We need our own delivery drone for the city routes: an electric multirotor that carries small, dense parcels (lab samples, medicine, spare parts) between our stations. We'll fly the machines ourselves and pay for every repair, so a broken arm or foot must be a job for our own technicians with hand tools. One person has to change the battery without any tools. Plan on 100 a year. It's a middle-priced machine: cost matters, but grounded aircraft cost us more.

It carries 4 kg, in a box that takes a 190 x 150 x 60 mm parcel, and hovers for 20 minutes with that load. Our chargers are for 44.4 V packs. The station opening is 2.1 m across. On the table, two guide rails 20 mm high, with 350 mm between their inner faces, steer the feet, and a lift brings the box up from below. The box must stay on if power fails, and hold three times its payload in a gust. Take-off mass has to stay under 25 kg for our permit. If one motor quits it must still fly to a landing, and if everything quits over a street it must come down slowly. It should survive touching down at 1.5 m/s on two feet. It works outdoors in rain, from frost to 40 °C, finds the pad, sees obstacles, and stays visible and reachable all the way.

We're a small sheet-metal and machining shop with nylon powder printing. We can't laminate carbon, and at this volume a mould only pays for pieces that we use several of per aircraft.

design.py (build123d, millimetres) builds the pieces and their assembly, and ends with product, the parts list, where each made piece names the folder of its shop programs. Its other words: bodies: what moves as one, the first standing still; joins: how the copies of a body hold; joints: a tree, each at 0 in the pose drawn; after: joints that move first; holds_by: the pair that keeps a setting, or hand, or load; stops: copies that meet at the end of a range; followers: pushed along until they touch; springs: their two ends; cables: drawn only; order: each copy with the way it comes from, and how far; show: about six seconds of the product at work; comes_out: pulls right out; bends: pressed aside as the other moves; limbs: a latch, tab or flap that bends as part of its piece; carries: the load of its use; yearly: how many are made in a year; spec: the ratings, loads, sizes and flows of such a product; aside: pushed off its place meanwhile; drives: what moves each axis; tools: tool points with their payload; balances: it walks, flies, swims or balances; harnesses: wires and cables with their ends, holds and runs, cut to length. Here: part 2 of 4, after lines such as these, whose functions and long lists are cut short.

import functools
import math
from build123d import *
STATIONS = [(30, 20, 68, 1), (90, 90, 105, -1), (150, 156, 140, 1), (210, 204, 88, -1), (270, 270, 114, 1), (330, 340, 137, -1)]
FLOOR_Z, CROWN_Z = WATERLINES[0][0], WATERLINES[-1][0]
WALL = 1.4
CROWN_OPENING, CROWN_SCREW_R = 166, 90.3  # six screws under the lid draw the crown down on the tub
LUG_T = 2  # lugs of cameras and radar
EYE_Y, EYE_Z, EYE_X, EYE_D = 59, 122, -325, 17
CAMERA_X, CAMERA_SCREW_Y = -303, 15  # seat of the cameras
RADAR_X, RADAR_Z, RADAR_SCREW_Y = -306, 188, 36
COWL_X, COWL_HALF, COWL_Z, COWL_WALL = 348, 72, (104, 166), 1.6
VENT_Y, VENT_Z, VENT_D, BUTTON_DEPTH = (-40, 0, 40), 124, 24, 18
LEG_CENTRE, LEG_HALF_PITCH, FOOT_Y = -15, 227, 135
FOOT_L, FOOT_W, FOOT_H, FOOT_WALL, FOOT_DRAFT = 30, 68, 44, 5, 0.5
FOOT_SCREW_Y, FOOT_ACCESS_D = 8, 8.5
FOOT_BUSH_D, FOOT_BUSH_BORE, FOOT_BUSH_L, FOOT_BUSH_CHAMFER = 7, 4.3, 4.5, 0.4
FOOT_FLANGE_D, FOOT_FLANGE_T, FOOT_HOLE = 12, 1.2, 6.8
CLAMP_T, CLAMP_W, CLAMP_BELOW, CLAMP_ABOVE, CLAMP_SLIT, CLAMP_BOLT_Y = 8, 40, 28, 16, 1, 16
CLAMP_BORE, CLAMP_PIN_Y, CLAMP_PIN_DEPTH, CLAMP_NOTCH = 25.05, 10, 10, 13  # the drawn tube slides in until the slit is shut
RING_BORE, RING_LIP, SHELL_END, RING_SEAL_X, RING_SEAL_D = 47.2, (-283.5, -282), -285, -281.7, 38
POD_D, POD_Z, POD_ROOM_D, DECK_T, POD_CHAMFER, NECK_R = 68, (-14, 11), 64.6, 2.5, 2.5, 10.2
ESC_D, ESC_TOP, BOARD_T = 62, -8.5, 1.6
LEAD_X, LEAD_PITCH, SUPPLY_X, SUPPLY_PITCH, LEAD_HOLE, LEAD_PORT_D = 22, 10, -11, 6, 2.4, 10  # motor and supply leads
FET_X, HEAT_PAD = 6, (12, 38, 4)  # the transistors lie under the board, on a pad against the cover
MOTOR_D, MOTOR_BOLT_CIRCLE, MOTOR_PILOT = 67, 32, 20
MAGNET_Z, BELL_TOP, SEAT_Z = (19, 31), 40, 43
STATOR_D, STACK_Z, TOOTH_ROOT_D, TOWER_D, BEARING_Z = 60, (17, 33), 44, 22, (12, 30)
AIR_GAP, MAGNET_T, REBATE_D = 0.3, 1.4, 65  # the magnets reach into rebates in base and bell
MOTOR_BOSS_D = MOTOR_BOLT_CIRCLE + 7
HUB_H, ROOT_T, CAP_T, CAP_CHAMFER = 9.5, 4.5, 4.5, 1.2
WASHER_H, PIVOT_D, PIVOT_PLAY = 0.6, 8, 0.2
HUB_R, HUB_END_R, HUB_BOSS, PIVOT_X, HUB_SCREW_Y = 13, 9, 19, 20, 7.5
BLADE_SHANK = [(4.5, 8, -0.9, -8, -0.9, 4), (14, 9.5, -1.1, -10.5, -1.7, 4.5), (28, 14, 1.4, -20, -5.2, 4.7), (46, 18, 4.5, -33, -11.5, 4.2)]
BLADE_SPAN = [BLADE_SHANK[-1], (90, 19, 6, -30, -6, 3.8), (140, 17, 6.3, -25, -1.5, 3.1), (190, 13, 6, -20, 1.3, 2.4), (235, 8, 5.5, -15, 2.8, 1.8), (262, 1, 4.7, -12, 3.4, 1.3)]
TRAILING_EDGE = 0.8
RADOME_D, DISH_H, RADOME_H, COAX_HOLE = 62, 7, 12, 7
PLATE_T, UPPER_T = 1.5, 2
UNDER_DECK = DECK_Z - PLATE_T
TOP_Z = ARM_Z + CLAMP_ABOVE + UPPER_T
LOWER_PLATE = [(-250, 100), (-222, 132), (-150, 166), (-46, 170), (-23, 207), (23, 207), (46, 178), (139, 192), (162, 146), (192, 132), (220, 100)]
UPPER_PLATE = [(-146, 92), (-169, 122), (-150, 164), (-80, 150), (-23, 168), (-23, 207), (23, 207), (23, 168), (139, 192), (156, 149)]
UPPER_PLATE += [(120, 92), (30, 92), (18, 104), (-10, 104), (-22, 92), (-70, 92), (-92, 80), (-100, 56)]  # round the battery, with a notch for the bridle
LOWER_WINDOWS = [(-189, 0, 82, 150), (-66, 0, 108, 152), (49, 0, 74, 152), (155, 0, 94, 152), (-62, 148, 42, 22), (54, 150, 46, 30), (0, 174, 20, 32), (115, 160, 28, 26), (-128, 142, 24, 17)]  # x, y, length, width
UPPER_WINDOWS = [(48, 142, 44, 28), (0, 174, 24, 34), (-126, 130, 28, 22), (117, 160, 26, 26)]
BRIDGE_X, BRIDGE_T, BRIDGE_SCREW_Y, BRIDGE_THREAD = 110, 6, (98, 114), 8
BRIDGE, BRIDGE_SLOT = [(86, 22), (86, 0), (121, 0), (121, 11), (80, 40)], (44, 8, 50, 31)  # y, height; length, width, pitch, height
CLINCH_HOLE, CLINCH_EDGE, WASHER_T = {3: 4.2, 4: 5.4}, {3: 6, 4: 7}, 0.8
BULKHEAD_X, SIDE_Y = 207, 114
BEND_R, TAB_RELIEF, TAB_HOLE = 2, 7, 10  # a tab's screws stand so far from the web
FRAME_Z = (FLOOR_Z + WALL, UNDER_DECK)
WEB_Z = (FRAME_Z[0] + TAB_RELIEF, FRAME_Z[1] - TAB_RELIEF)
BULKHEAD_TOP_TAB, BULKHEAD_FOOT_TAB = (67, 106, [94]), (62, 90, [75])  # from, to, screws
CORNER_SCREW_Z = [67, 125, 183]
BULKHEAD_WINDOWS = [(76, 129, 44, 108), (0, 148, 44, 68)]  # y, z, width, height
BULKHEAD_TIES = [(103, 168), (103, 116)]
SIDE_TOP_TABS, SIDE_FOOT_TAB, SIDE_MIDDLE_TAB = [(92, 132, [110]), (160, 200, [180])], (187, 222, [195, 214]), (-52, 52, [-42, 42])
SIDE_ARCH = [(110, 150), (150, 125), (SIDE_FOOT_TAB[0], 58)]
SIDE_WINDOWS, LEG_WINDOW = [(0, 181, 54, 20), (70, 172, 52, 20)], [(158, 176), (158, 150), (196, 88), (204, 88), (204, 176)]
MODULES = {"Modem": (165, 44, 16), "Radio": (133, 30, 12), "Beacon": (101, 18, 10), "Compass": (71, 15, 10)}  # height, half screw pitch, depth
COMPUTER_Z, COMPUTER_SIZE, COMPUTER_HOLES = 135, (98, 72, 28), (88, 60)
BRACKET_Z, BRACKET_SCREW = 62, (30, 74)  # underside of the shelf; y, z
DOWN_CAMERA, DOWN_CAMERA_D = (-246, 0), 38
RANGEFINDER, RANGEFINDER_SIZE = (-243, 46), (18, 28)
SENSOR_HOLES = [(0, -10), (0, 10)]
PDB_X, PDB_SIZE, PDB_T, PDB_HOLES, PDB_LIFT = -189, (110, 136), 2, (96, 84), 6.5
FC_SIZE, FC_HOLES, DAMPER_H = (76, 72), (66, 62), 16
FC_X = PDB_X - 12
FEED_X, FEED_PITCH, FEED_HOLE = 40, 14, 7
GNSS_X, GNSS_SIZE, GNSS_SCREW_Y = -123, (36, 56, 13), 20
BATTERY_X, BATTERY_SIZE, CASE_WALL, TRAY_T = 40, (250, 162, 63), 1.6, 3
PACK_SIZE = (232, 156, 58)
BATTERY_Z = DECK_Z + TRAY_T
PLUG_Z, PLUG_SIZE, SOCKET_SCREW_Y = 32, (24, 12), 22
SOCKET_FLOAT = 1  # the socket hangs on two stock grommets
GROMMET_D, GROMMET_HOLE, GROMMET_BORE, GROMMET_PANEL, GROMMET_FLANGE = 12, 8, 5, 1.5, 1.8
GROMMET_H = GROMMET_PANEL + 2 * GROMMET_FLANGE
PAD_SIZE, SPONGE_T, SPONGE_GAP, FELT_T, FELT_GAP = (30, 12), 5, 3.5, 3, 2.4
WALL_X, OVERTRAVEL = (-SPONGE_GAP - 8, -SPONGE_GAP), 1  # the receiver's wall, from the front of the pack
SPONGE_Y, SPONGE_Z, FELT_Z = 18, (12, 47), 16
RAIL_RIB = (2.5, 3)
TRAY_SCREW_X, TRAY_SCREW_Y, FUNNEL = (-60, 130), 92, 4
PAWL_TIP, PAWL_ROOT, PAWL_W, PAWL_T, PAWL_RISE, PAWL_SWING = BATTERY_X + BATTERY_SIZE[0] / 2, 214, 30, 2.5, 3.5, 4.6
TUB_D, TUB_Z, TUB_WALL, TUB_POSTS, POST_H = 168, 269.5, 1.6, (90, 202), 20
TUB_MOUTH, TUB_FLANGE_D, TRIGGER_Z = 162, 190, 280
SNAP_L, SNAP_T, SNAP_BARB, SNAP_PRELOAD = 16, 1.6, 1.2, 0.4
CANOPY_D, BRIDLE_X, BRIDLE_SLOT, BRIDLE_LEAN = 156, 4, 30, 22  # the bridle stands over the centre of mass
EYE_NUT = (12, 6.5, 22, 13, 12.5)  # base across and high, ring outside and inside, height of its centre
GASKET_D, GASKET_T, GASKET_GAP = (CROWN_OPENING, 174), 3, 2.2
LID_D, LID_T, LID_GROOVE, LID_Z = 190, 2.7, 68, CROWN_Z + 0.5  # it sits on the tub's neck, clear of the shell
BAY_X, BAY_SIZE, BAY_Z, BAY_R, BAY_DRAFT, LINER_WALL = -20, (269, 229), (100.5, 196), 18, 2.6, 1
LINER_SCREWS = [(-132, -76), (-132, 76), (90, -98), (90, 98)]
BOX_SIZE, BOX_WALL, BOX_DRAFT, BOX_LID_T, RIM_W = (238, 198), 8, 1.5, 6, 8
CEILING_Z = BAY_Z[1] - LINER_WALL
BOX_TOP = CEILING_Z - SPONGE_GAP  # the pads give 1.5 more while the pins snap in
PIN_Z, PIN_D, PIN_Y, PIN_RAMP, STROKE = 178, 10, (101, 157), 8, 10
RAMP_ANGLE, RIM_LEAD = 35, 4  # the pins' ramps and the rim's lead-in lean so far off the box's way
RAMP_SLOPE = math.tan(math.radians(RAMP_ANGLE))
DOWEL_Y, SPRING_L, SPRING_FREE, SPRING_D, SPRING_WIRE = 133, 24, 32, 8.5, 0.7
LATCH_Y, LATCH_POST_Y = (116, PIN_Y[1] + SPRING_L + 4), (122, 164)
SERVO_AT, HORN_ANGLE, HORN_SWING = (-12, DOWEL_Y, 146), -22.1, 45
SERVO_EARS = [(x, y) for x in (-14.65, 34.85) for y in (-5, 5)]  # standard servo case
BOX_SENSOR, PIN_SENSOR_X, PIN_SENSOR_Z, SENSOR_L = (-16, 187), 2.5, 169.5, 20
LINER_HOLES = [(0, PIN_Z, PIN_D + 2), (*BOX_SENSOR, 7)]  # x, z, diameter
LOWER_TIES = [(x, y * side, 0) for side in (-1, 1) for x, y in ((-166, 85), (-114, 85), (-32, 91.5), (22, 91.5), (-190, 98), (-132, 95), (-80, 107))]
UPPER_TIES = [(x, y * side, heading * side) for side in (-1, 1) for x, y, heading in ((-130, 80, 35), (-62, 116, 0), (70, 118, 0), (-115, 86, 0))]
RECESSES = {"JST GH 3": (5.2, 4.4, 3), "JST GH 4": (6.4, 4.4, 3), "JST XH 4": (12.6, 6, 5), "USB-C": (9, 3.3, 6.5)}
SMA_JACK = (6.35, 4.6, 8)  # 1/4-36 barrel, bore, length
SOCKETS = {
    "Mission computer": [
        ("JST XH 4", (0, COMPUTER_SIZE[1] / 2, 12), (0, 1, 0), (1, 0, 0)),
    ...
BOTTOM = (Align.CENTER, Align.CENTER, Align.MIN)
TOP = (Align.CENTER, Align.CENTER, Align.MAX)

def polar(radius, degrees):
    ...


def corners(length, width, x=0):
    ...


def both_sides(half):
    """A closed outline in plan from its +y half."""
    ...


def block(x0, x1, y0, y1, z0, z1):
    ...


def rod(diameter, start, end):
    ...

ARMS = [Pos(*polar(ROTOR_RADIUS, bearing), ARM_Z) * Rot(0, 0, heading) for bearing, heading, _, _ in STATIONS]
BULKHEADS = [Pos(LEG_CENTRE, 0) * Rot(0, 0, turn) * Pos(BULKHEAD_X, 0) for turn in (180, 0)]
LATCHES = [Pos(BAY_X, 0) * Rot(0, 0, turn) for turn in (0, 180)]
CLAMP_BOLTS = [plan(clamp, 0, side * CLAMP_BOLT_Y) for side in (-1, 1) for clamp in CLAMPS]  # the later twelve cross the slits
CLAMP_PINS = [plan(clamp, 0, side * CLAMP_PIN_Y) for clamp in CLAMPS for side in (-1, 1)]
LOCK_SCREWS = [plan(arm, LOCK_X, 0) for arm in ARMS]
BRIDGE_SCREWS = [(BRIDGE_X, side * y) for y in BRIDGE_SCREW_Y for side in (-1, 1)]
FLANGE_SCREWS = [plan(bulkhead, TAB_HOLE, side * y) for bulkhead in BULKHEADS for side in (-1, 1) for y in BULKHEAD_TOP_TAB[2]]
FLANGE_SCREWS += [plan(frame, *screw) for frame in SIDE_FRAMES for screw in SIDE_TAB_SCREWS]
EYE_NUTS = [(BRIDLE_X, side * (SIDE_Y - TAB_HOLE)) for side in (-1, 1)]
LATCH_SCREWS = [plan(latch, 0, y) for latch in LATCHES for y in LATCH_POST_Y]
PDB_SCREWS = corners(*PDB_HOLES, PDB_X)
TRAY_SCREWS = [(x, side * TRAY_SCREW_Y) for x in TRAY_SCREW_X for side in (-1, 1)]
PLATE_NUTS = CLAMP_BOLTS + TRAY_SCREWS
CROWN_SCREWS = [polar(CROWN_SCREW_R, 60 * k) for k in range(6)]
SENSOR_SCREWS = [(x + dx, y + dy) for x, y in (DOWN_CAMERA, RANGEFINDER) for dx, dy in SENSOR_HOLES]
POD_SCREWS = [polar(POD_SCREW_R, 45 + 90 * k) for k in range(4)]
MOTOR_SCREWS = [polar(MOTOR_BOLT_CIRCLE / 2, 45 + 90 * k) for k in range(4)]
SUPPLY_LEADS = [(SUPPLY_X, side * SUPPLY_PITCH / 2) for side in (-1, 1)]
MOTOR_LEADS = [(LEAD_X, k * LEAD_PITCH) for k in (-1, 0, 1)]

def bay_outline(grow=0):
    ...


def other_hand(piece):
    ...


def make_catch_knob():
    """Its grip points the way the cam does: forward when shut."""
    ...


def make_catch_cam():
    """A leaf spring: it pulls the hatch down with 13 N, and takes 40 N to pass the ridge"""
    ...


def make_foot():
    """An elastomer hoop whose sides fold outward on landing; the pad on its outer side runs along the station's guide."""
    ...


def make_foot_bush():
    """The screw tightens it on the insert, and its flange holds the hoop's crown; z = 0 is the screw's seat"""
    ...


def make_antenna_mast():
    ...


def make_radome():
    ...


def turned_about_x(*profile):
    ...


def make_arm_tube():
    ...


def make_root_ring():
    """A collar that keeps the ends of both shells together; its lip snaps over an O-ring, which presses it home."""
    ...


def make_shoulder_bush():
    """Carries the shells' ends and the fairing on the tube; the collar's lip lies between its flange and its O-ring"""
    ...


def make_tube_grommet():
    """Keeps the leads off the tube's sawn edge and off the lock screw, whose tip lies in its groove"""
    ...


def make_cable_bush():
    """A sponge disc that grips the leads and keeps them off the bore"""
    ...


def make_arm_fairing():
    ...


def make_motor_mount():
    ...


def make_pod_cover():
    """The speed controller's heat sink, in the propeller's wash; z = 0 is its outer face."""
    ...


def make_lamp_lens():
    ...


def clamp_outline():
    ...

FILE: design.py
def make_arm_clamp():
    """A slit block between the plates, pinned to the lower one; the tube runs along z, and y is up"""
    with BuildPart() as clamp:
        extrude(clamp_outline(), amount=CLAMP_T / 2, both=True)
        Hole(CLAMP_BORE / 2)
        chamfer(clamp.edges().filter_by(GeomType.CIRCLE).group_by(SortBy.RADIUS)[-1], 0.5)
        add(block(0, CLAMP_W, -CLAMP_SLIT / 2, CLAMP_SLIT / 2, -CLAMP_T, CLAMP_T), mode=Mode.SUBTRACT)
        for side in (-1, 1):
            add(rod(3.4, (side * CLAMP_BOLT_Y, -CLAMP_BELOW, 0), (side * CLAMP_BOLT_Y, CLAMP_ABOVE, 0)), mode=Mode.SUBTRACT)
            add(rod(3, (side * CLAMP_PIN_Y, -CLAMP_BELOW, 0), (side * CLAMP_PIN_Y, CLAMP_PIN_DEPTH - CLAMP_BELOW, 0)), mode=Mode.SUBTRACT)
        add(rod(3, (0, 0, 0), (0, CLAMP_ABOVE, 0)), mode=Mode.SUBTRACT)
    return clamp.part


# ---- Propellers, bought whole and balanced


def hub_outline():
    lean = math.degrees(math.acos((HUB_R - HUB_END_R) / PIVOT_X))
    (x0, y0), (x1, y1) = polar(HUB_R, lean), polar(HUB_END_R, lean)
    with BuildSketch() as outline:
        Polygon(*both_sides([(-PIVOT_X - x1, y1), (-x0, y0), (x0, y0), (PIVOT_X + x1, y1)]), align=None)
        Circle(HUB_R)
        with GridLocations(2 * PIVOT_X, 0, 2, 1):
            Circle(HUB_END_R)
    return outline.sketch


def make_propeller_hub():
    """Each blade turns on a spigot of the hub, over a wave washer; the cap is screwed down on the spigots."""
    with BuildPart() as hub:
        extrude(hub_outline(), amount=HUB_H)
        add([block(x, x + 30, -20, 20, HUB_H - ROOT_T - WASHER_H, 20) for x in (HUB_BOSS / 2, -HUB_BOSS / 2 - 30)], mode=Mode.SUBTRACT)
        with GridLocations(2 * PIVOT_X, 0, 2, 1):
            Cylinder((PIVOT_D - PIVOT_PLAY) / 2, HUB_H, align=BOTTOM)
        with BuildSketch():  # propeller seat: two M3 on 15, pilot 4; the spigots are tapped M4
            with GridLocations(PIVOT_X, 0, 3, 1):
                Circle(2)
            with GridLocations(0, 2 * HUB_SCREW_Y, 1, 2):
                Circle(1.65)
        extrude(amount=20, mode=Mode.SUBTRACT)
    return hub.part


def make_propeller_cap():
    with BuildPart() as cap:
        extrude(hub_outline(), amount=CAP_T)
        chamfer(cap.edges().group_by(Axis.Z)[-1], CAP_CHAMFER)
        with Locations((0, 0, CAP_T)):
            with GridLocations(2 * PIVOT_X, 0, 2, 1):
                CounterSinkHole(2.1, 4.48, counter_sink_angle=90)
            with GridLocations(0, 2 * HUB_SCREW_Y, 1, 2):
                CounterSinkHole(1.65, 3.36, counter_sink_angle=90)
    return cap.part


def aerofoil(x, lead_y, lead_z, trail_y, trail_z, thickness):
    lead, trail, up = Vector(x, lead_y, lead_z), Vector(x, trail_y, trail_z), Vector(0, 0, 1)
    shape = [(0.03, 0.42), (0.12, 0.8), (0.3, 1), (0.55, 0.85), (0.8, 0.45), (1, 0)]  # along the chord, share of the thickness
    back, belly = ([lead + (trail - lead) * s + up * way * (TRAILING_EDGE / 2 + (thickness - TRAILING_EDGE) * t * share) for s, t in shape] for way, share in ((1, 0.8), (-1, 0.2)))
    curve = Edge.make_spline([*back[::-1], lead, *belly], parameters=list(range(2 * len(shape) + 1)))
    return Wire([curve, Edge.make_line(belly[-1], back[-1])])


@functools.cache
def make_blade_anticlockwise():
    with BuildPart() as blade:
        Cylinder(HUB_END_R + 0.5, ROOT_T)
        for rows in (BLADE_SHANK, BLADE_SPAN):
            add(Solid.make_loft([aerofoil(*row) for row in rows]))
        Cylinder(PIVOT_D / 2, ROOT_T, mode=Mode.SUBTRACT)
    return blade.part


def make_blade_clockwise():
    return other_hand(make_blade_anticlockwise())


# ---- Frame


def tie_slots(ties):
    return [Pos(x, y) * Rot(0, 0, heading) * Pos(0, side * 4) for x, y, heading in ties for side in (-1, 1)]


def make_lower_plate():
    with BuildPart() as plate:
        with BuildSketch() as flat:
            Polygon(*both_sides(LOWER_PLATE), align=None)
            fillet(flat.vertices(), 6)
            for x, y, length, width in LOWER_WINDOWS:
                with Locations({(x, y), (x, -y)}):
                    RectangleRounded(length, width, 8, mode=Mode.SUBTRACT)
            with Locations(PLATE_NUTS + LINER_SCREWS + PDB_SCREWS):
                Circle(CLINCH_HOLE[3] / 2, mode=Mode.SUBTRACT)
            with Locations(FLANGE_SCREWS + LATCH_SCREWS):
                Circle(1.7, mode=Mode.SUBTRACT)
            with Locations(CLAMP_PINS):
                Circle(1.6, mode=Mode.SUBTRACT)
            with Locations(EYE_NUTS):
                Circle(2.65, mode=Mode.SUBTRACT)
            with Locations(tie_slots(LOWER_TIES)):
                SlotOverall(6, 2.4, mode=Mode.SUBTRACT)
        extrude(amount=PLATE_T)
    return plate.part


def make_upper_plate():
    with BuildPart() as plate:
        with BuildSketch() as flat:
            Polygon(*both_sides(UPPER_PLATE), align=None)
            fillet(flat.vertices(), 6)
            for x, y, length, width in UPPER_WINDOWS:
                with Locations({(x, y), (x, -y)}):
                    RectangleRounded(length, width, 8, mode=Mode.SUBTRACT)
            with Locations(CLAMP_BOLTS + LOCK_SCREWS + BRIDGE_SCREWS + corners(*TUB_POSTS) + [(GNSS_X, side * GNSS_SCREW_Y) for side in (-1, 1)]):
                Circle(1.7, mode=Mode.SUBTRACT)
            with Locations(tie_slots(UPPER_TIES)):
                SlotOverall(6, 2.4, mode=Mode.SUBTRACT)
        extrude(amount=UPPER_T)
    return plate.part


def make_bridge():
    """A strut over the battery that closes the upper plate between the rear arms"""
    length, width, pitch, height = BRIDGE_SLOT
    with BuildPart() as bridge:
        with BuildSketch() as flat:
            Polygon(*BRIDGE, *[(-y, z) for y, z in BRIDGE[::-1]], align=None)
            fillet(flat.vertices(), 2.5)
            with Locations([(k * pitch, height) for k in (-1, 0, 1)]):
                SlotOverall(length, width, mode=Mode.SUBTRACT)
        extrude(amount=BRIDGE_T)
        for _, y in BRIDGE_SCREWS:
            add([rod(d, (y, 0, BRIDGE_T / 2), (y, depth, BRIDGE_T / 2)) for d, depth in ((3, BRIDGE_THREAD), (2.5, BRIDGE_THREAD + 2))], mode=Mode.SUBTRACT)
    return bridge.part


def tab(edge, at, span, thread=3, fold=1, more=()):
    """A square flange whose outer face lies at x or y = at; fold is 1 toward +z.

    Gives its place (x off the web, y along the bend), its ends, its height over the web, fold, and its holes as (y, diameter).
    """
    turn, sense = {"right": (0, 1), "top": (90, -1), "left": (180, -1), "bottom": (270, 1)}[edge]
    place = (Pos(0, at) if turn % 180 else Pos(at, 0)) * Rot(0, 0, turn)
    holes = [(along, CLINCH_HOLE[thread]) for along in span[2]] + list(more)
    return place, sorted(sense * end for end in span[:2]), TAB_HOLE + CLINCH_EDGE[thread], fold, [(sense * along, d) for along, d in holes]


def both_ends(span):
    start, end, screws = span
    return [span, (-start, -end, [-along for along in screws])]


def folded(web, tabs):
    with BuildPart() as sheet:
        extrude(web, amount=PLATE_T)
        for place, ends, height, fold, holes in tabs:
            with BuildPart(mode=Mode.PRIVATE) as flange:
                for inset, mode in ((0, Mode.ADD), (PLATE_T, Mode.SUBTRACT)):
                    angle = block(-TAB_RELIEF, -inset, *ends, inset, PLATE_T + height)
                    add(angle.fillet(BEND_R + PLATE_T - inset, angle.edges().group_by(Axis.Z)[0].group_by(Axis.X)[-1]), mode=mode)
                add([rod(d, (-PLATE_T, y, PLATE_T + TAB_HOLE), (0, y, PLATE_T + TAB_HOLE)) for y, d in holes], mode=Mode.SUBTRACT)
            add(place * (flange.part if fold > 0 else flange.part.mirror(Plane.XY.offset(PLATE_T / 2))))
    return sheet.part


BULKHEAD_TABS = [tab("top", FRAME_Z[1], span) for span in both_ends(BULKHEAD_TOP_TAB)] + [tab("bottom", FRAME_Z[0], span, 4) for span in both_ends(BULKHEAD_FOOT_TAB)]
BULKHEAD_TABS += [tab(edge, side * SIDE_Y, (*WEB_Z, CORNER_SCREW_Z)) for edge, side in (("left", -1), ("right", 1))]
SIDE_TABS = [tab("top", FRAME_Z[1], span) for pair in SIDE_TOP_TABS for span in both_ends(pair)] + [tab("bottom", FRAME_Z[0], span, 4, -1) for span in both_ends(SIDE_FOOT_TAB)]
SIDE_TABS += [tab("top", FRAME_Z[1], SIDE_MIDDLE_TAB, 3, -1, [(side * (BRIDLE_X - LEG_CENTRE), 5.3) for side in (-1, 1)])]


def bulkhead_web():
    """In y and z; one pattern of holes serves both bulkheads."""
    holes = [(y, z) for z, y, _ in MODULES.values()] + [BRACKET_SCREW, (COMPUTER_HOLES[0] / 2, COMPUTER_Z - COMPUTER_HOLES[1] / 2)]
    edge, heel = SIDE_Y - TAB_RELIEF, BULKHEAD_FOOT_TAB[1] + 4
    half = [(heel, WEB_Z[0]), (heel, FRAME_Z[0] + PLATE_T), (edge, FRAME_Z[0] + PLATE_T), (edge, WEB_Z[1])]  # the heel stands on the side frame's foot
    with BuildSketch() as web:
        Polygon(*half, *[(-y, z) for y, z in half[::-1]], align=None)
        for y, z, width, height in BULKHEAD_WINDOWS:
            with Locations({(y, z), (-y, z)}):
                RectangleRounded(width, height, 12, mode=Mode.SUBTRACT)
        with Locations([(side * y, z) for y, z in holes for side in (-1, 1)]):
            Circle(1.7, mode=Mode.SUBTRACT)
        with Locations([(side * y, z) for y, z in BULKHEAD_TIES for side in (-1, 1)]):
            SlotOverall(6, 2.4, rotation=90, mode=Mode.SUBTRACT)
    return web.sketch


def side_web():
    """In x and z: a girder over the arch, with a leg at each end."""
    start, end, _ = SIDE_FOOT_TAB
    half = [*SIDE_ARCH, (start, WEB_Z[0]), (end, WEB_Z[0]), (end, WEB_Z[1])]
    with BuildSketch() as window:
        Polygon(*LEG_WINDOW, align=None)
        offset(amount=-6, kind=Kind.INTERSECTION)
        offset(amount=6)
        mirror(about=Plane.YZ)
    with BuildSketch() as web:
        Polygon(*half, *[(-x, z) for x, z in half[::-1]], align=None)
        fillet(web.vertices().filter_by_position(Axis.Y, SIDE_ARCH[1][1], SIDE_ARCH[0][1]), 20)
        add(window.sketch, mode=Mode.SUBTRACT)
        for x, z, width, height in SIDE_WINDOWS:
            with Locations({(x, z), (-x, z)}):
                RectangleRounded(width, height, 6, mode=Mode.SUBTRACT)
        with Locations([(side * (BULKHEAD_X + TAB_HOLE), z) for z in CORNER_SCREW_Z for side in (-1, 1)]):
            Circle(1.7, mode=Mode.SUBTRACT)
    return web.sketch


def make_bulkhead():
    """Its flanges point away from the bay"""
    return folded(bulkhead_web(), BULKHEAD_TABS)


def make_side_frame():
    """Carries arms, battery and cargo to the legs, and to the bridle at its middle tab"""
    return folded(side_web(), SIDE_TABS)


def make_sensor_bracket():
    """A shelf on the front bulkhead for the two sensors that look down"""
    web, z = LEG_CENTRE - BULKHEAD_X, BRACKET_Z
    with BuildPart() as bracket:
        with BuildSketch(Plane.XZ.offset(40)):
            Polygon((web - 44, z), (web, z), (web, z + 18), (web - 3, z + 18), (web - 44, z + 3), align=None)
        extrude(amount=-105)
        add(block(web - 44, web - 3, -38, 63, z + 3, z + 20), mode=Mode.SUBTRACT)
        with Locations([(0, side * BRACKET_SCREW[0], BRACKET_SCREW[1]) for side in (-1, 1)]):
            add(rod(7, (web - 10, 0, 0), (web, 0, 0)))
            add(rod(2.3, (web - 10, 0, 0), (web, 0, 0)), mode=Mode.SUBTRACT)
        with BuildSketch(Plane.XY.offset(z)):
            with Locations(SENSOR_SCREWS):
                Circle(1.7)
            with Locations(DOWN_CAMERA, RANGEFINDER):
                RectangleRounded(12, 9, 2)
        extrude(amount=3, mode=Mode.SUBTRACT)
    return bracket.part


# ---- Circuit boards


def make_speed_controller():
    with BuildPart() as board:
        with BuildSketch():
            Circle(ESC_D / 2)
            with Locations(POD_SCREWS):
                Circle(1.6, mode=Mode.SUBTRACT)
            with Locations(MOTOR_LEADS + SUPPLY_LEADS):
                Circle(LEAD_HOLE / 2, mode=Mode.SUBTRACT)
        extrude(amount=BOARD_T)
    return board.part


def bare_board(size, thickness, holes, feed=False):
    with BuildPart() as board:
        with BuildSketch():
            RectangleRounded(*size, 4)
            with Locations(holes):
                Circle(1.6, mode=Mode.SUBTRACT)
            if feed:
                with Locations([(FEED_X, side * FEED_PITCH / 2) for side in (-1, 1)]):
                    Circle(FEED_HOLE / 2, mode=Mode.SUBTRACT)
        extrude(amount=thickness)
    return board.part


def make_power_board():
    return bare_board(PDB_SIZE, PDB_T, corners(*PDB_HOLES) + corners(*FC_HOLES, FC_X - PDB_X), feed=True)


def make_flight_controller():
    return bare_board(FC_SIZE, BOARD_T, corners(*FC_HOLES))


# ---- Battery


def make_battery_case():
    length, width, height = BATTERY_SIZE
    with BuildPart() as case:
        with BuildSketch():
            RectangleRounded(length, width, 4)
        extrude(amount=height - CASE_WALL)
        with BuildSketch():  # ribs that run under the receiver's lips
            RectangleRounded(length, width + 2 * RAIL_RIB[0], 6)
        extrude(amount=RAIL_RIB[1])
        with BuildSketch(Plane.XZ):  # lead-in under the nose
            Polygon((-length / 2, 0), (3 - length / 2, 0), (-length / 2, 1), align=None)
        extrude(amount=width, both=True, mode=Mode.SUBTRACT)
        with BuildSketch(Plane((length / 2, 0, 26))):  # handle
            RectangleRounded(52, 96, 14)
            RectangleRounded(40, 82, 8, mode=Mode.SUBTRACT)
        extrude(amount=8)
        add(block(length / 2 - 1, length / 2 + CASE_WALL, -60, 60, 8, height - CASE_WALL))  # doubles the wall under the handle
        with BuildSketch(Plane.XY.offset(CASE_WALL)):
            RectangleRounded(length - 2 * CASE_WALL, width - 2 * CASE_WALL, 2.4)
        extrude(amount=height, mode=Mode.SUBTRACT)
        with BuildSketch(Plane.YZ.offset(-length / 2)):  # notch for the plug
            with Locations((0, PLUG_Z - PLUG_SIZE[1] / 2 - 0.3)):
                Rectangle(PLUG_SIZE[0] + 0.6, height, align=(Align.CENTER, Align.MIN))
        extrude(amount=CASE_WALL, mode=Mode.SUBTRACT)
    return case.part


def make_battery_lid():
    length, width, height = BATTERY_SIZE
    with BuildPart() as lid:
        with BuildSketch(Plane.XY.offset(height)):
            RectangleRounded(length, width, 4)
        extrude(amount=-CASE_WALL)
        with BuildSketch(Plane.XY.offset(height - CASE_WALL)):  # lip
            RectangleRounded(length - 2 * CASE_WALL - 0.4, width - 2 * CASE_WALL - 0.4, 2.4)
            offset(amount=-1, mode=Mode.SUBTRACT)
        extrude(amount=-3)
        add(block(-length / 2, CASE_WALL - length / 2 + 0.4, -PLUG_SIZE[0] / 2, PLUG_SIZE[0] / 2, PLUG_Z + PLUG_SIZE[1] / 2 + 0.3, height))  # shuts the notch
    return lid.part


def make_battery_receiver():
    """A funnel leads the pack under two lips; pads on the wall press it back against the pawl that springs up behind it"""
    front, rear, mouth = BATTERY_X - BATTERY_SIZE[0] / 2, BATTERY_X + BATTERY_SIZE[0] / 2, PAWL_ROOT + 14
    side, (rib, rib_h), (back, face) = BATTERY_SIZE[1] / 2 + 0.4, RAIL_RIB, (front + x for x in WALL_X)
    slot, lip, flare = TRAY_T + rib_h + 0.4, TRAY_T + rib_h + 3, (rear - 20, rear - 5)
    with BuildPart() as receiver:
        with BuildSketch(Plane.XZ):
            Polygon((back, 0), (flare[1], 0), (flare[1], lip + FUNNEL - 1), (flare[0], lip), (back, lip), align=None)
        extrude(amount=side + 5, both=True)
        with BuildSketch():
            Polygon(*both_sides([(flare[1], side + 5), (mouth, side + 4 + FUNNEL)]), align=None)
        extrude(amount=lip)
        with BuildSketch(Plane.XZ):  # the slot for the ribs opens upward
            Polygon((front - OVERTRAVEL, TRAY_T), (flare[1], TRAY_T), (flare[1], slot + FUNNEL), (flare[0], slot), (front - OVERTRAVEL, slot), align=None)
        extrude(amount=side + rib, both=True, mode=Mode.SUBTRACT)
        with BuildSketch(Plane.XY.offset(TRAY_T)):
            stop = [(face, 40), (front - OVERTRAVEL, 40), (front - OVERTRAVEL, side)]
            Polygon(*both_sides([*stop, (flare[0], side), (flare[1], side + 2), (flare[1], side + rib), (mouth, side + rib + FUNNEL)]), align=None)
        extrude(amount=20, mode=Mode.SUBTRACT)
        with BuildSketch(Plane.XZ):  # ramp at the mouth
            Polygon((mouth - 6, TRAY_T), (mouth, 1), (mouth, lip), (mouth - 12, lip), align=None)
        extrude(amount=100, both=True, mode=Mode.SUBTRACT)
        add(block(back, face, -34, 34, 0, TRAY_T + SPONGE_Z[1] + PAD_SIZE[1] / 2))
        with Locations([(back, y, TRAY_T + PLUG_Z) for y in (-SOCKET_SCREW_Y, SOCKET_SCREW_Y)]):  # pegs for the socket's grommets
            add(Rot(0, -90, 0) * sleeve(GROMMET_BORE, 3.1, GROMMET_H))
            add(rod(2.3, (0, 0, 0), (face - back, 0, 0)), mode=Mode.SUBTRACT)
        with BuildSketch(Plane.YZ.offset(back)):
            with Locations((0, TRAY_T + PLUG_Z)):
                Rectangle(*(size + 4 + 2 * SOCKET_FLOAT for size in PLUG_SIZE))
        extrude(amount=face - back, mode=Mode.SUBTRACT)
        with BuildSketch():
            with Locations(TRAY_SCREWS):
                RectangleRounded(14, 14, 3)
                Circle(1.7, mode=Mode.SUBTRACT)
        extrude(amount=TRAY_T)
        with Locations([(x, math.copysign(BATTERY_SIZE[1] / 2 + FELT_GAP + 1.5, y), lip) for x, y in TRAY_SCREWS]):  # cheeks for the felt
            Box(PAD_SIZE[0], 3, TRAY_T + FELT_Z + PAD_SIZE[1] / 2 - lip, align=BOTTOM)
        with BuildSketch():
            with Locations((-38, 0), (48, 0)):
                RectangleRounded(78, 136, 10)
            with Locations((122, 0)):
                RectangleRounded(54, 136, 10)
            with Locations((rear + 22, -48), (rear + 22, 48)):
                RectangleRounded(54, 40, 10)
        extrude(amount=TRAY_T, mode=Mode.SUBTRACT)
        add(block(rear - 3, PAWL_ROOT, -PAWL_W / 2 - 2, PAWL_W / 2 + 2, 0, TRAY_T), mode=Mode.SUBTRACT)
        with BuildSketch(Plane.XZ):
            Polygon((PAWL_ROOT, 0), (PAWL_ROOT, PAWL_T), (PAWL_TIP, TRAY_T + PAWL_RISE), (PAWL_TIP, TRAY_T + PAWL_RISE - PAWL_T), align=None)
        extrude(amount=PAWL_W / 2, both=True)
    return receiver.part


def pad(thickness):
    with BuildPart() as sheet:
        with BuildSketch():
            RectangleRounded(*PAD_SIZE, 3)
        extrude(amount=thickness)
    return sheet.part


def make_sponge_pad():
    """Four press the pack on its pawl and four the box on its pins, each with about 11 N"""
    return pad(SPONGE_T)


def make_felt_pad():
    """Takes up the pack's side play"""
    return pad(FELT_T)

# ---- Parachute


def make_parachute_tub():
    """Its flange carries the upper shell and its neck the lid; the bridle rises through two slots without touching it."""
    seat, ear = CROWN_Z - WALL, TOP_Z + POST_H
    with BuildPart() as tub:
        add(rod(TUB_D, (0, 0, TUB_Z), (0, 0, seat)))
        add(rod(TUB_FLANGE_D, (0, 0, seat - 2), (0, 0, seat)))
        add(rod(CROWN_OPENING - 1, (0, 0, seat), (0, 0, LID_Z)))
        with BuildSketch(Plane.XY.offset(seat)):
            with PolarLocations(CROWN_SCREW_R - 3, len(CROWN_SCREWS)):
                SlotCenterToCenter(6, 8)
        extrude(amount=-9)
        with Locations([(x, y, seat) for x, y in CROWN_SCREWS]):
            Cylinder(2, 7, align=TOP, mode=Mode.SUBTRACT)  # M3 heat-set inserts
        for x, y in corners(*TUB_POSTS):
            with Locations(Rot(0, 0, math.degrees(math.atan2(y, x)))):
                reach = math.hypot(x, y)
                add(block(TUB_D / 2 - 3, reach + 6, -8, 8, TUB_Z, ear + 5))
                add([block(TUB_D / 2 - 3, reach, web, web + 2, TUB_Z, TUB_Z + 12) for web in (-8, 6)])
            add(rod(10, (x, y, ear), (x, y, ear + 5)))
            add(rod(3.4, (x, y, ear), (x, y, ear + 5)), mode=Mode.SUBTRACT)
        add(rod(TUB_D - 2 * TUB_WALL, (0, 0, TUB_Z + TUB_WALL), (0, 0, LID_Z - SNAP_L)), mode=Mode.SUBTRACT)
        add(rod(TUB_MOUTH, (0, 0, TUB_Z + TUB_WALL), (0, 0, LID_Z)), mode=Mode.SUBTRACT)
        fillet(tub.edges().group_by(Axis.Z)[-1].sort_by(SortBy.RADIUS)[0], 0.6)
        add(block(-TUB_D, -TUB_D / 2 + 5, -7, 7, TRIGGER_Z - 5, TRIGGER_Z + 5), mode=Mode.SUBTRACT)  # for the trigger's plug
        with BuildSketch(Plane((BRIDLE_X, 0, TUB_Z))):
            with GridLocations(0, TUB_D, 1, 2):
                RectangleRounded(BRIDLE_SLOT, 16, 4)
        extrude(amount=LID_Z - SNAP_L - TUB_Z, mode=Mode.SUBTRACT)
    return tub.part


def make_parachute_lid():
    mouth, ledge = TUB_MOUTH / 2, -SNAP_L
    with BuildPart() as lid:
        with BuildSketch(Plane.XZ):
            groove = [(LID_GROOVE + 0.6, LID_T), (LID_GROOVE, LID_T - 0.5), (LID_GROOVE - 0.6, LID_T)]
            Polygon((0, 1.1), (mouth - 6, 1.1), (mouth - 4, 0), (LID_D / 2, 0), (LID_D / 2, LID_T - 1), (LID_D / 2 - 1.5, LID_T), *groove, (0, LID_T), align=None)
        revolve(axis=Axis.Z)
        add(sleeve(LID_D - 2.8, GASKET_D[0] - 0.6, CROWN_Z + GASKET_GAP - LID_Z), mode=Mode.SUBTRACT)  # for the gasket and the screw heads
        for k in range(6):  # the ramps pull it down with 17 N against the gasket's 11, and let go at about 100 N when the launcher fires
            with BuildSketch(Plane.XZ.rotated((0, 0, 60 * k - 6))):
                tip, inside = ledge + SNAP_PRELOAD - SNAP_BARB, mouth - 0.1 - SNAP_T
                barb = [(mouth - 0.1, ledge + SNAP_PRELOAD + 0.1), (mouth + SNAP_BARB, tip), (mouth + SNAP_BARB, tip - 0.4), (mouth - 0.6, tip - 4)]
                Polygon((inside, -1.5), (inside - 1.5, 0), (mouth - 0.1, 0), *barb, (inside, tip - 4), align=None)
            revolve(axis=Axis.Z, revolution_arc=12)
    return lid.part


def make_crown_gasket():
    """Soft sponge between lid and crown, squeezed by 27% at 5 kPa"""
    return sleeve(GASKET_D[1], GASKET_D[0], GASKET_T)


# ---- Cargo bay


def bay_plug(inset, low=BAY_Z[0]):
    """The drafted form of the bay, so far inside the liner's outer face."""
    slope = math.tan(math.radians(BAY_DRAFT))
    with BuildPart() as plug:
        extrude(Pos(0, 0, low) * bay_outline((BAY_Z[0] - low) * slope - inset), amount=BAY_Z[1] - inset - low, taper=BAY_DRAFT)
        fillet(plug.edges().group_by(Axis.Z)[-1], 4 - inset)
    return plug.part


def make_bay_liner():
    with BuildPart() as liner:
        add(bay_plug(0))
        add(bay_plug(LINER_WALL, BAY_Z[0] - 1), mode=Mode.SUBTRACT)
        with Locations([(x, y, BAY_Z[1]) for x, y in LINER_SCREWS]):
            Cylinder(1.8, 6, mode=Mode.SUBTRACT)
        with Locations(LATCHES):
            add([rod(d, (x, 100, z), (x, 120, z)) for x, z, d in LINER_HOLES], mode=Mode.SUBTRACT)
    return liner.part


def make_latch_housing():
    """Barrel for pin and spring, shelf for the servo, and seats for two sensors; barrel, slot and horn take silicone PTFE grease"""
    (y0, y1), (servo_x, servo_y, servo_z) = LATCH_Y, SERVO_AT
    shelf = servo_z + 2.5
    with BuildPart() as housing:
        add(block(servo_x - 19, servo_x + 39, y0, servo_y + 19, shelf, shelf + 7.5))
        add(block(servo_x - 10.5, servo_x + 30.7, servo_y - 14, servo_y + 11, shelf, shelf + 8), mode=Mode.SUBTRACT)
        add([block(-8, 8, y, y + t, shelf, PIN_Z) for y, t in ((y0, 2.6), (servo_y + 13, 6))])
        add(block(-8, 8, y0, servo_y + 19, PIN_Z - 13, PIN_Z))
        add(block(-8, 8, y0, y1, PIN_Z - 8, PIN_Z + 8))
        add(block(BOX_SENSOR[0] - 5, 0, y0, y0 + 14, BOX_SENSOR[1] - 8, BOX_SENSOR[1] + 5))
        add(rod(8.6, (0, DOWEL_Y, PIN_SENSOR_Z), (16, DOWEL_Y, PIN_SENSOR_Z)))
        with Locations([(0, y, UNDER_DECK) for y in LATCH_POST_Y]):
            Box(15, 9, UNDER_DECK - PIN_Z, align=TOP)
            Cylinder(2, 8, align=TOP, mode=Mode.SUBTRACT)  # M3 heat-set inserts
        add(rod(PIN_D + 0.4, (0, y0, PIN_Z), (0, PIN_Y[1] + SPRING_L, PIN_Z)), mode=Mode.SUBTRACT)
        add(Solid.make_cone(PIN_D / 2 + 0.8, PIN_D / 2, 0.8, Plane((0, y0, PIN_Z), z_dir=(0, 1, 0))), mode=Mode.SUBTRACT)
        add(block(-2.25, 2.25, DOWEL_Y - 2, DOWEL_Y + STROKE + 2, PIN_Z - 14, PIN_Z), mode=Mode.SUBTRACT)  # the slot's ends stop the dowel
        add(rod(5.2, (0, DOWEL_Y, PIN_SENSOR_Z), (20, DOWEL_Y, PIN_SENSOR_Z)), mode=Mode.SUBTRACT)
        add(rod(5.2, (BOX_SENSOR[0], y0, BOX_SENSOR[1]), (BOX_SENSOR[0], y1, BOX_SENSOR[1])), mode=Mode.SUBTRACT)
        with Locations([(servo_x + x, servo_y + y, shelf) for x, y in SERVO_EARS]):
            Cylinder(1.4, 7.5, align=BOTTOM, mode=Mode.SUBTRACT)
    return housing.part


def make_latch_pin():
    """Along z from its tip; the ramp is on the +y side, which faces down in the product."""
    with BuildPart() as pin:
        Cylinder(PIN_D / 2, PIN_Y[1] - PIN_Y[0], align=BOTTOM)
        chamfer(pin.edges().filter_by(GeomType.CIRCLE), 0.4)
        with BuildSketch(Plane.YZ):
            Polygon((PIN_D / 2 - PIN_RAMP, 0), (PIN_D / 2 + 1, 0), (PIN_D / 2 + 1, (PIN_RAMP + 1) * RAMP_SLOPE), align=None)
        extrude(amount=PIN_D, both=True, mode=Mode.SUBTRACT)
        add(rod(4, (0, -PIN_D, DOWEL_Y - PIN_Y[0]), (0, PIN_D, DOWEL_Y - PIN_Y[0])), mode=Mode.SUBTRACT)
    return pin.part


def make_latch_spring():
    return sleeve(SPRING_D, SPRING_D - 2 * SPRING_WIRE, SPRING_L)


def box_outline(grow=0):
    with BuildSketch() as outline:
        RectangleRounded(BOX_SIZE[0] + 2 * grow, BOX_SIZE[1] + 2 * grow, 22 + grow)
    return outline.sketch


def make_cargo_box():
    """The shallow box, which ends above the arch; z = 0 is its top"""
    depth = BOX_TOP - BAY_Z[0]
    with BuildPart() as box:
        extrude(box_outline(), amount=-depth, taper=BOX_DRAFT)
        fillet(box.edges().group_by(Axis.Z)[0], 8)
        extrude(box_outline(-BOX_WALL), amount=BOX_WALL - depth, taper=BOX_DRAFT, mode=Mode.SUBTRACT)
        extrude(box_outline(-BOX_WALL / 2), amount=-BOX_LID_T, taper=BOX_DRAFT, mode=Mode.SUBTRACT)
    return box.part


def make_box_lid():
    with BuildPart() as lid:
        with BuildSketch():
            add(box_outline(-BOX_WALL / 2 - 0.2))
            with Locations((BOX_SIZE[0] / 2 - BOX_WALL / 2 + 6, 0)):  # finger notch
                Circle(11, mode=Mode.SUBTRACT)
        extrude(amount=BOX_LID_T)
    return lid.part


def make_box_rim():
    """The latch pins snap under its flange"""
    flange = BOX_TOP - PIN_Z - PIN_D / 2
    with BuildPart() as rim:
        extrude(box_outline(RIM_W), amount=-flange)
        top = rim.faces().sort_by(Axis.Z)[-1]
        chamfer(top.edges(), RIM_LEAD, RIM_LEAD / RAMP_SLOPE, reference=top)
        extrude(box_outline(1.4), amount=-flange - 14)
        extrude(box_outline(0.1), amount=-flange - 14, taper=BOX_DRAFT, mode=Mode.SUBTRACT)
    return rim.part


# ---- Bought units where they are inside


def sleeve(outside, bore, length, z=0):
    with BuildPart() as ring:
        with BuildSketch(Plane.XY.offset(z)):
            Circle(outside / 2)
            Circle(bore / 2, mode=Mode.SUBTRACT)
        extrude(amount=length)
    return ring.part


def vent_slots(z):
    return [Rot(0, 0, 15 + 30 * k) * block(MOTOR_D / 2 - 4, MOTOR_D, -5.5, 5.5, z, z + 2) for k in range(12)]


def make_motor_base():
    face = POD_Z[1]
    with BuildPart() as base:
        add(rod(MOTOR_D - 5, (0, 0, face), (0, 0, face + 2.5)))
        add(sleeve(MOTOR_D, MOTOR_D - 6, MAGNET_Z[0] - face - 2.2, face + 1.5))
        add(rod(REBATE_D, (0, 0, STACK_Z[0] - 1), (0, 0, MAGNET_Z[0])), mode=Mode.SUBTRACT)
        add(vent_slots(face + 3.6), mode=Mode.SUBTRACT)
        add(rod(MOTOR_BOSS_D, (0, 0, face), (0, 0, MAGNET_Z[0])))
        add(rod(TOWER_D, (0, 0, face), (0, 0, BEARING_Z[1] + 5)))
        add(rod(MOTOR_PILOT - 0.2, (0, 0, face - 2), (0, 0, face)))
        Cylinder(7, 100, mode=Mode.SUBTRACT)
        add([rod(16, (0, 0, 0), (0, 0, BEARING_Z[0] + 5)), rod(16, (0, 0, BEARING_Z[1]), (0, 0, 50))], mode=Mode.SUBTRACT)
        with Locations([(x, y, face) for x, y in MOTOR_SCREWS]):
            Cylinder(2, 8, align=BOTTOM, mode=Mode.SUBTRACT)
    return base.part


def make_motor_stator():
    with BuildPart() as stator:
        with BuildSketch(Plane.XY.offset(STACK_Z[0])):
            Circle(TOOTH_ROOT_D / 2)
            Circle(MOTOR_BOSS_D / 2 + 0.1, mode=Mode.SUBTRACT)
            with PolarLocations(STATOR_D / 2 - 0.8, 24):
                Rectangle(1.2, 6.2)
        extrude(amount=STACK_Z[1] - STACK_Z[0])
        add(sleeve(TOOTH_ROOT_D, TOWER_D, MAGNET_Z[1] - MAGNET_Z[0], MAGNET_Z[0]))  # core
        with PolarLocations(0, 24):  # wound teeth
            add(block(TOOTH_ROOT_D / 2 - 0.5, STATOR_D / 2 - 1.2, -2.3, 2.3, STACK_Z[0] - 2.5, STACK_Z[1] + 2.5))
    return stator.part


def make_motor_magnet_ring():
    bore = STATOR_D + 2 * (AIR_GAP + MAGNET_T)
    with BuildPart() as ring:
        add(sleeve(MOTOR_D, bore, MAGNET_Z[1] - MAGNET_Z[0], MAGNET_Z[0]))
        add(sleeve(REBATE_D, bore, STACK_Z[1] - MAGNET_Z[1], MAGNET_Z[1]))  # spigot in the bell
        with BuildSketch(Plane.XY.offset(STACK_Z[0])):
            with PolarLocations((bore - MAGNET_T) / 2, 28):
                Rectangle(MAGNET_T + 0.02, 5.2)
        extrude(amount=STACK_Z[1] - STACK_Z[0])
    return ring.part


def make_motor_bell():
    rim, clip = MOTOR_D / 2, BEARING_Z[0] - 0.1
    with BuildPart() as bell:
        with BuildSketch(Plane.XZ):
            shaft = [(0, clip - 1.5), (5.2, clip - 1.5), (5.2, clip), (3.98, clip), (3.98, BEARING_Z[1] + 5.1), (5.2, BEARING_Z[1] + 5.1)]
            cup = [(5.2, BELL_TOP - 4), (12, BELL_TOP - 4), (14, BELL_TOP - 2), (rim - 2, BELL_TOP - 3.5), (rim - 2, MAGNET_Z[1]), (rim, MAGNET_Z[1]), (rim, BELL_TOP - 3)]
            seat = [(rim - 2.5, BELL_TOP - 1), (12, BELL_TOP), (12, SEAT_Z), (1.97, SEAT_Z), (1.97, SEAT_Z + 3.6), (1.6, SEAT_Z + 4), (0, SEAT_Z + 4)]
            Polygon(*shaft, *cup, *seat, align=None)
        revolve(axis=Axis.Z)
        add(sleeve(REBATE_D, STATOR_D, STACK_Z[1] - MAGNET_Z[1], MAGNET_Z[1]), mode=Mode.SUBTRACT)
        add(vent_slots(STACK_Z[1]), mode=Mode.SUBTRACT)
        with Locations([(0, side * HUB_SCREW_Y, SEAT_Z) for side in (-1, 1)]):
            Cylinder(1.5, 7, align=TOP, mode=Mode.SUBTRACT)
    return bell.part


def make_battery_cells():
    length, width, height = PACK_SIZE
    with BuildPart() as cells:
        add(block(-length / 2 + 6, length / 2 + 4, 1 - width / 2, width / 2 - 1, CASE_WALL, CASE_WALL + height - 1))
        with Locations([(5, side * width / 4, CASE_WALL + k * height / 6) for side in (-1, 1) for k in range(6)]):
            Box(length, width / 2 - 0.6, height / 6 - 0.5, align=BOTTOM)
    return cells.part


def make_battery_management():
    """The pack's end board, with the two-pole plug that stands out of the case; the ribs let it in one way only."""
    back = 5 - PACK_SIZE[0] / 2
    with BuildPart() as board:
        add(block(CASE_WALL - BATTERY_SIZE[0] / 2 + 6, back, -70, 70, 6, 54))
        with BuildSketch(Plane.YZ.offset(back)):
            with Locations((0, PLUG_Z)):
                RectangleRounded(*PLUG_SIZE, 2)
        extrude(amount=-BATTERY_SIZE[0] / 2 - back - 10)
        chamfer(board.edges().group_by(Axis.X)[0], 1)
    return board.part


def make_battery_socket():
    """It looks toward +x, at the pack's front on x = 0; its mouth is a funnel, and its ears sit in the grommets."""
    width, height = PLUG_SIZE
    mouth, ear = -OVERTRAVEL - 0.5, WALL_X[0] - GROMMET_FLANGE
    with BuildPart() as socket:
        add(block(-22, mouth, -width / 2 - 2, width / 2 + 2, -height / 2 - 2, height / 2 + 2))
        add(block(ear - GROMMET_PANEL, ear, -SOCKET_SCREW_Y - 7, SOCKET_SCREW_Y + 7, -7, 7))
        add(block(-12, 0, -width / 2 - 0.2, width / 2 + 0.2, -height / 2 - 0.2, height / 2 + 0.2), mode=Mode.SUBTRACT)
        chamfer(socket.faces().sort_by(Axis.X)[-1].inner_wires()[0].edges(), 1.2)
        add([rod(GROMMET_HOLE, (-22, y, 0), (0, y, 0)) for y in (-SOCKET_SCREW_Y, SOCKET_SCREW_Y)], mode=Mode.SUBTRACT)
    return socket.part


def make_servo_case():
    with BuildPart() as case:
        add(block(-10.1, 30.3, -10, 10, -26.7, 10))
        fillet(case.edges().filter_by(Axis.Z), 1)
        with BuildSketch():
            with Locations((10.1, 0)):
                RectangleRounded(54.5, 20, 1.6)
            with Locations(SERVO_EARS):
                Circle(2.2, mode=Mode.SUBTRACT)
        extrude(amount=2.5)
        add(rod(13, (0, 0, 10), (0, 0, 11.6)))
        add(rod(6.1, (0, 0, 4), (0, 0, 12)), mode=Mode.SUBTRACT)
    return case.part


def make_servo_horn():
    with BuildPart() as horn:
        add([rod(5.9, (0, 0, 4.1), (0, 0, 13)), rod(8.3, (0, 0, 11.8), (0, 0, 16.6)), rod(5.4, (0, 0, 16), (0, 0, 18))])
        with BuildSketch(Plane((10, 0, 14.1))):
            SlotCenterToCenter(20, 5)
        extrude(amount=2.5)
    return horn.part


def recesses(name):
    pockets = []
    for plug, mouth, out, row in SOCKETS[name]:
        if plug in RECESSES:
            width, height, depth = RECESSES[plug]
            pockets.append(Plane(mouth, x_dir=row, z_dir=out) * block(-width / 2, width / 2, -height / 2, height / 2, -depth, 1))
    return pockets


def jacks(name):
    return [Plane(mouth, z_dir=out) * sleeve(*SMA_JACK, -SMA_JACK[2]) for plug, mouth, out, _ in SOCKETS[name] if plug == "SMA"]


def module(name, length, width, height, holes, fins=0):
    """A cased electronic unit that stands on z = 0, with tapped M3 holes underneath."""
    with BuildPart() as unit:
        with BuildSketch():
            RectangleRounded(length, width, 5)
        extrude(amount=height)
        chamfer(unit.edges().group_by(Axis.Z)[-1], 0.8)
        if fins:
            with Locations((0, 0, height)):
                with GridLocations(5, 0, fins, 1):
                    Box(3.4, width, 16, mode=Mode.SUBTRACT)
        with Locations(holes):
            Cylinder(1.5, 7, align=BOTTOM, mode=Mode.SUBTRACT)
        add(recesses(name), mode=Mode.SUBTRACT)
        for jack in jacks(name):
            add(jack)
    return unit.part


def module_holes(name):
    return [(side * MODULES[name][1], 0) for side in (-1, 1)]


def link_module(name):
    _, pitch, depth = MODULES[name]
    return module(name, 2 * pitch + 10, 28, depth, module_holes(name))


def make_down_camera():
    with BuildPart() as camera:
        Cylinder(DOWN_CAMERA_D / 2, 32, align=BOTTOM)
        chamfer(camera.edges().sort_by(Axis.Z)[-1], 1)
        add(Solid.make_cone(8, 15, 4, Plane.XY.offset(28)), mode=Mode.SUBTRACT)
        with Locations(SENSOR_HOLES):
            Cylinder(1.5, 7, align=BOTTOM, mode=Mode.SUBTRACT)
        add(recesses("Down camera"), mode=Mode.SUBTRACT)
    return camera.part


def make_eye_camera():
    """It looks toward -x from its seat at x = 0."""
    reach = EYE_X - CAMERA_X
    with BuildPart() as camera:
        add([block(0, LUG_T, -CAMERA_SCREW_Y - 3.5, CAMERA_SCREW_Y + 3.5, -11, 11), block(0, 11, -11, 11, -11, 11), rod(EYE_D, (reach, 0, 0), (0, 0, 0))])
        add(turned_about_x((reach, 0), (reach + 1, 5), (reach, 6.8), (reach - 1, 6.8), (reach - 1, 0)), mode=Mode.SUBTRACT)
        add([rod(2.4, (0, y, 0), (LUG_T, y, 0)) for y in (-CAMERA_SCREW_Y, CAMERA_SCREW_Y)] + recesses("Eye camera"), mode=Mode.SUBTRACT)
    return camera.part


def make_radar():
    with BuildPart() as radar:
        add([block(0, LUG_T, -RADAR_SCREW_Y - 4, RADAR_SCREW_Y + 4, -5, 5), block(-8, 8, -30, 30, -12, 12)])
        add([rod(2.4, (0, y, 0), (LUG_T, y, 0)) for y in (-RADAR_SCREW_Y, RADAR_SCREW_Y)] + recesses("Radar"), mode=Mode.SUBTRACT)
    return radar.part


def make_patch_antenna():
    with BuildPart() as patch:
        Cylinder(RADOME_D / 2 - 6, 2, align=BOTTOM)
        Box(34, 34, 7, align=BOTTOM)
        Box(25, 25, 11, align=BOTTOM)
    return patch.part


def make_parachute():
    with BuildPart() as pack:
        Cylinder(CANOPY_D / 2, 35, align=BOTTOM)
        fillet(pack.edges().sort_by(Axis.Z)[-1], 8)
        add(recesses("Parachute"), mode=Mode.SUBTRACT)
    return pack.part


def make_arming_button():
    with BuildPart() as button:
        Cylinder(7, 1.5, align=BOTTOM)
        chamfer(button.edges().sort_by(Axis.Z)[-1], 0.8)
        Cylinder(4.5, 1.8, align=BOTTOM)
        Cylinder(6, BUTTON_DEPTH, align=TOP)
    return button.part


def make_sounder():
    with BuildPart() as sounder:
        Cylinder(7, 1.5, align=BOTTOM)
        Cylinder(6, BUTTON_DEPTH, align=TOP)
        Cylinder(1.5, 5, mode=Mode.SUBTRACT)
    return sounder.part


def make_damper():
    with BuildPart() as damper:
        with BuildSketch(Plane.XZ):
            Polygon((0, 0), (4, 0), (4, 5), (2.8, DAMPER_H / 2), (4, DAMPER_H - 5), (4, DAMPER_H), (0, DAMPER_H), align=None)
        revolve(axis=Axis.Z)
        with Locations((0, 0, 0), (0, 0, DAMPER_H)):
            Cylinder(1.5, 11, mode=Mode.SUBTRACT)
    return damper.part


def make_sensor():
    with BuildPart() as sensor:
        Cylinder(2.5, SENSOR_L, align=BOTTOM)
        chamfer(sensor.edges().filter_by(GeomType.CIRCLE), 0.3)
    return sensor.part


def make_socket_grommet():
    with BuildPart() as grommet:
        with Locations((0, 0, GROMMET_FLANGE / 2), (0, 0, -GROMMET_PANEL - GROMMET_FLANGE / 2)):
            Cylinder(GROMMET_D / 2, GROMMET_FLANGE)
        fillet(grommet.edges(), 0.4 * GROMMET_FLANGE)
        Cylinder(GROMMET_HOLE / 2, GROMMET_PANEL, align=TOP)
        Hole(GROMMET_BORE / 2)
        fillet(grommet.edges().filter_by(GeomType.CIRCLE).group_by(SortBy.RADIUS).group(GROMMET_BORE / 2), 0.2 * GROMMET_FLANGE)
    return grommet.part


def make_eye_nut():
    base, height, outside, inside, centre = EYE_NUT
    with BuildPart() as nut:
        Cylinder(base / 2, height, align=BOTTOM)
        with Locations((0, 0, centre)):
            Torus((outside + inside) / 4, (outside - inside) / 4, rotation=(0, -90, 0))
        Cylinder(2.5, centre, align=BOTTOM, mode=Mode.SUBTRACT)
    return nut.part


# ---- Standard parts


@functools.cache
def screw(standard, d, length):
    r = d / 2
    head = {
        "ISO4762": [(r, 0), (0.917 * d, 0), (0.917 * d, 0.9 * d), (0.83 * d, d)],
        "ISO7380": [(r, 0), (0.95 * d, 0), (0.95 * d, 0.08 * d), (0.86 * d, 0.22 * d), (0.65 * d, 0.42 * d), (0.4 * d, 0.55 * d)],
        "ISO10642": [(r, -0.62 * d), (1.12 * d, 0)],
        "TAPPING": [(r, 0), (0.95 * d, 0), (0.95 * d, 0.48 * d), (0.63 * d, 0.83 * d)],
    }[standard]
    tip = [(0.1 * d, -length), (r, 0.8 * d - length)] if standard == "TAPPING" else [(0.38 * d, -length), (r, 0.12 * d - length)]
    with BuildPart() as part:
        with BuildSketch(Plane.XZ):
            Polygon((0, -length), *tip, *head, (0, head[-1][1]), align=None)
        revolve(axis=Axis.Z)
        with BuildSketch(Plane.XY.offset(head[-1][1])):
            if standard == "TAPPING":
                Rectangle(d, d / 4)
                Rectangle(d / 4, d)
            else:
                RegularPolygon((0.417 if standard == "ISO4762" else 0.32) * d, 6, major_radius=False)
        extrude(amount=-0.4 * d, mode=Mode.SUBTRACT)
    return part.part


def spring_pin(d, length):
    with BuildPart() as pin:
        Cylinder(d / 2, length, align=TOP)
        chamfer(pin.edges().filter_by(GeomType.CIRCLE), d / 10)
        Cylinder(0.3 * d, length, align=TOP, mode=Mode.SUBTRACT)
        add(block(-0.06 * d, 0.06 * d, -d, 0, -length, 0), mode=Mode.SUBTRACT)
    return pin.part


def make_wave_washer():
    sheet = 0.15
    wave = (WASHER_H - sheet) / 2
    rims = [Edge.make_spline([(*polar(r, turn), wave + polar(wave, 3 * turn)[0]) for turn in range(0, 360, 10)], periodic=True) for r in (4.1, 7)]
    with BuildPart() as washer:
        extrude(Face.make_surface_from_curves(*rims), amount=sheet, dir=(0, 0, 1))
    return washer.part


def o_ring(bore, cord):
    return Torus((bore + cord) / 2, cord / 2)


def hexagon(across_flats, bore, height):
    with BuildPart() as nut:
        with BuildSketch():
            RegularPolygon(across_flats / 2, 6, major_radius=False)
            Circle(bore / 2, mode=Mode.SUBTRACT)
        extrude(amount=height)
    return nut.part


def clinch_nut(d):
    body, height = {3: (6.3, 1.5), 4: (7.9, 2)}[d]
    with BuildPart() as nut:
        Cylinder(body / 2, height, align=BOTTOM)
        Cylinder(CLINCH_HOLE[d] / 2, 0.9, align=TOP)
        Cylinder(d / 2, 10, mode=Mode.SUBTRACT)
    return nut.part


def standoff(length):
    return sleeve(CLINCH_HOLE[3], 3, length)


# ---- Assembly

DOWN = Rot(180, 0, 0)  # turns a screw's head to the underside
AFT, FORE, OUTWARD = Rot(0, 90, 0), Rot(0, -90, 0), Rot(-90, 0, 0)
ROTORS = [arm * Rot(0, 0, blades - heading) for arm, (_, heading, blades, _) in zip(ARMS, STATIONS)]
CAP_Z = SEAT_Z + HUB_H
FEET = [Pos(LEG_CENTRE + way * LEG_HALF_PITCH, side * FOOT_Y) * Rot(0, 0, 90 - 90 * side) for way in (-1, 1) for side in (-1, 1)]
FOOT_BUSHES = [foot * Pos(0, side * FOOT_SCREW_Y, FOOT_H - FOOT_BUSH_L - FOOT_FLANGE_T) for foot in FEET for side in (-1, 1)]
BATTERY = Pos(BATTERY_X, 0, BATTERY_Z)
SOCKET = BATTERY * Pos(-BATTERY_SIZE[0] / 2, 0, PLUG_Z)
BOX = Pos(BAY_X, 0, BOX_TOP)
COMPUTER = BULKHEADS[0] * Plane((-PLATE_T, 0, COMPUTER_Z), x_dir=(0, -1, 0), z_dir=(-1, 0, 0)).location
LINKS = {name: BULKHEADS[1] * Plane((0, 0, z), x_dir=(0, 1, 0), z_dir=(1, 0, 0)).location for name, (z, _, _) in MODULES.items()}
UNITS = {
    "Mission computer-1": COMPUTER,
    "Positioning receiver-1": Pos(GNSS_X, 0, TOP_Z),
    "Parachute-1": Pos(0, 0, TUB_Z + TUB_WALL),
    "Radar-1": Pos(RADAR_X, 0, RADAR_Z),
    "Down camera-1": Pos(*DOWN_CAMERA, BRACKET_Z) * DOWN,
    "Rangefinder-1": Pos(*RANGEFINDER, BRACKET_Z) * DOWN,
    **{f"Eye camera-{k}": Pos(CAMERA_X, side * EYE_Y, EYE_Z) for k, side in ((1, -1), (2, 1))},
    **{f"{name}-1": place for name, place in LINKS.items()},
}
BUTTON_PLACE, SOUNDER_PLACE = (Pos(COWL_X, y, VENT_Z) for y in VENT_Y[1:])
DAMPERS = corners(*FC_HOLES, FC_X)
GNSS_HOLES = [(0, -GNSS_SCREW_Y), (0, GNSS_SCREW_Y)]
SOCKET_PEGS = [SOCKET * Pos(WALL_X[0], side * SOCKET_SCREW_Y) * FORE for side in (-1, 1)]
PACK_PADS = [BATTERY * Plane((WALL_X[1] - BATTERY_SIZE[0] / 2, side * SPONGE_Y, z), x_dir=(0, 1, 0), z_dir=(1, 0, 0)).location for side in (-1, 1) for z in SPONGE_Z]
BOX_PADS = [Pos(x, y, CEILING_Z) * DOWN for x, y in corners(160, BOX_SIZE[1], BAY_X)]
FELT_PADS = [Pos(x, side * (BATTERY_SIZE[1] / 2 + FELT_GAP), BATTERY_Z + FELT_Z) * Rot(90 * side, 0, 0) for x in TRAY_SCREW_X for side in (-1, 1)]


def blades(hand):
    return [rotor * Rot(0, 0, turn) * Pos(PIVOT_X, 0, CAP_Z - ROOT_T / 2) for rotor, station in zip(ROTORS, STATIONS) if station[3] == hand for turn in (0, 180)]


def at(spots, z, turn=Location(), on=(Location(),)):
    return [place * Pos(x, y, z) * turn for place in on for x, y in spots]


def across(y):
    return [(0, -y), (0, y)]


if __name__ == "__main__":
    tube, root_ring, fairing, mount = make_arm_tube(), make_root_ring(), make_arm_fairing(), make_motor_mount()
    bush, grommet, ring_seal, wave_washer = make_shoulder_bush(), make_tube_grommet(), o_ring(RING_SEAL_D, 2), make_wave_washer()
    speed_controller, heat_pad, pod_cover, lens = make_speed_controller(), Box(*HEAT_PAD, align=BOTTOM), make_pod_cover(), make_lamp_lens()
    base, stator, magnet_ring, bell, bearing = make_motor_base(), make_motor_stator(), make_motor_magnet_ring(), make_motor_bell(), sleeve(16, 8, 5)
    hub, cap, anticlockwise, clockwise = make_propeller_hub(), make_propeller_cap(), make_blade_anticlockwise(), make_blade_clockwise()
    clamp, bulkhead, side_frame, foot, foot_bush = make_arm_clamp(), make_bulkhead(), make_side_frame(), make_foot(), make_foot_bush()
    mast, radome, patch = make_antenna_mast(), make_radome(), make_patch_antenna()
    housing, pin, spring, servo, horn, sensor = make_latch_housing(), make_latch_pin(), make_latch_spring(), make_servo_case(), make_servo_horn(), make_sensor()
    knob, cam, catch_seal, damper, washer = make_catch_knob(), make_catch_cam(), o_ring(8, 2), make_damper(), sleeve(9, 3.2, WASHER_T)
    sponge, felt, cable_bush, socket_grommet, eye_nut = make_sponge_pad(), make_felt_pad(), make_cable_bush(), make_socket_grommet(), make_eye_nut()
    clinch_3, clinch_4, insert_3, insert_4, post = clinch_nut(3), clinch_nut(4), sleeve(4, 3, 5, -5), sleeve(5, 4, 8, -8), hexagon(5.5, 3, POST_H)
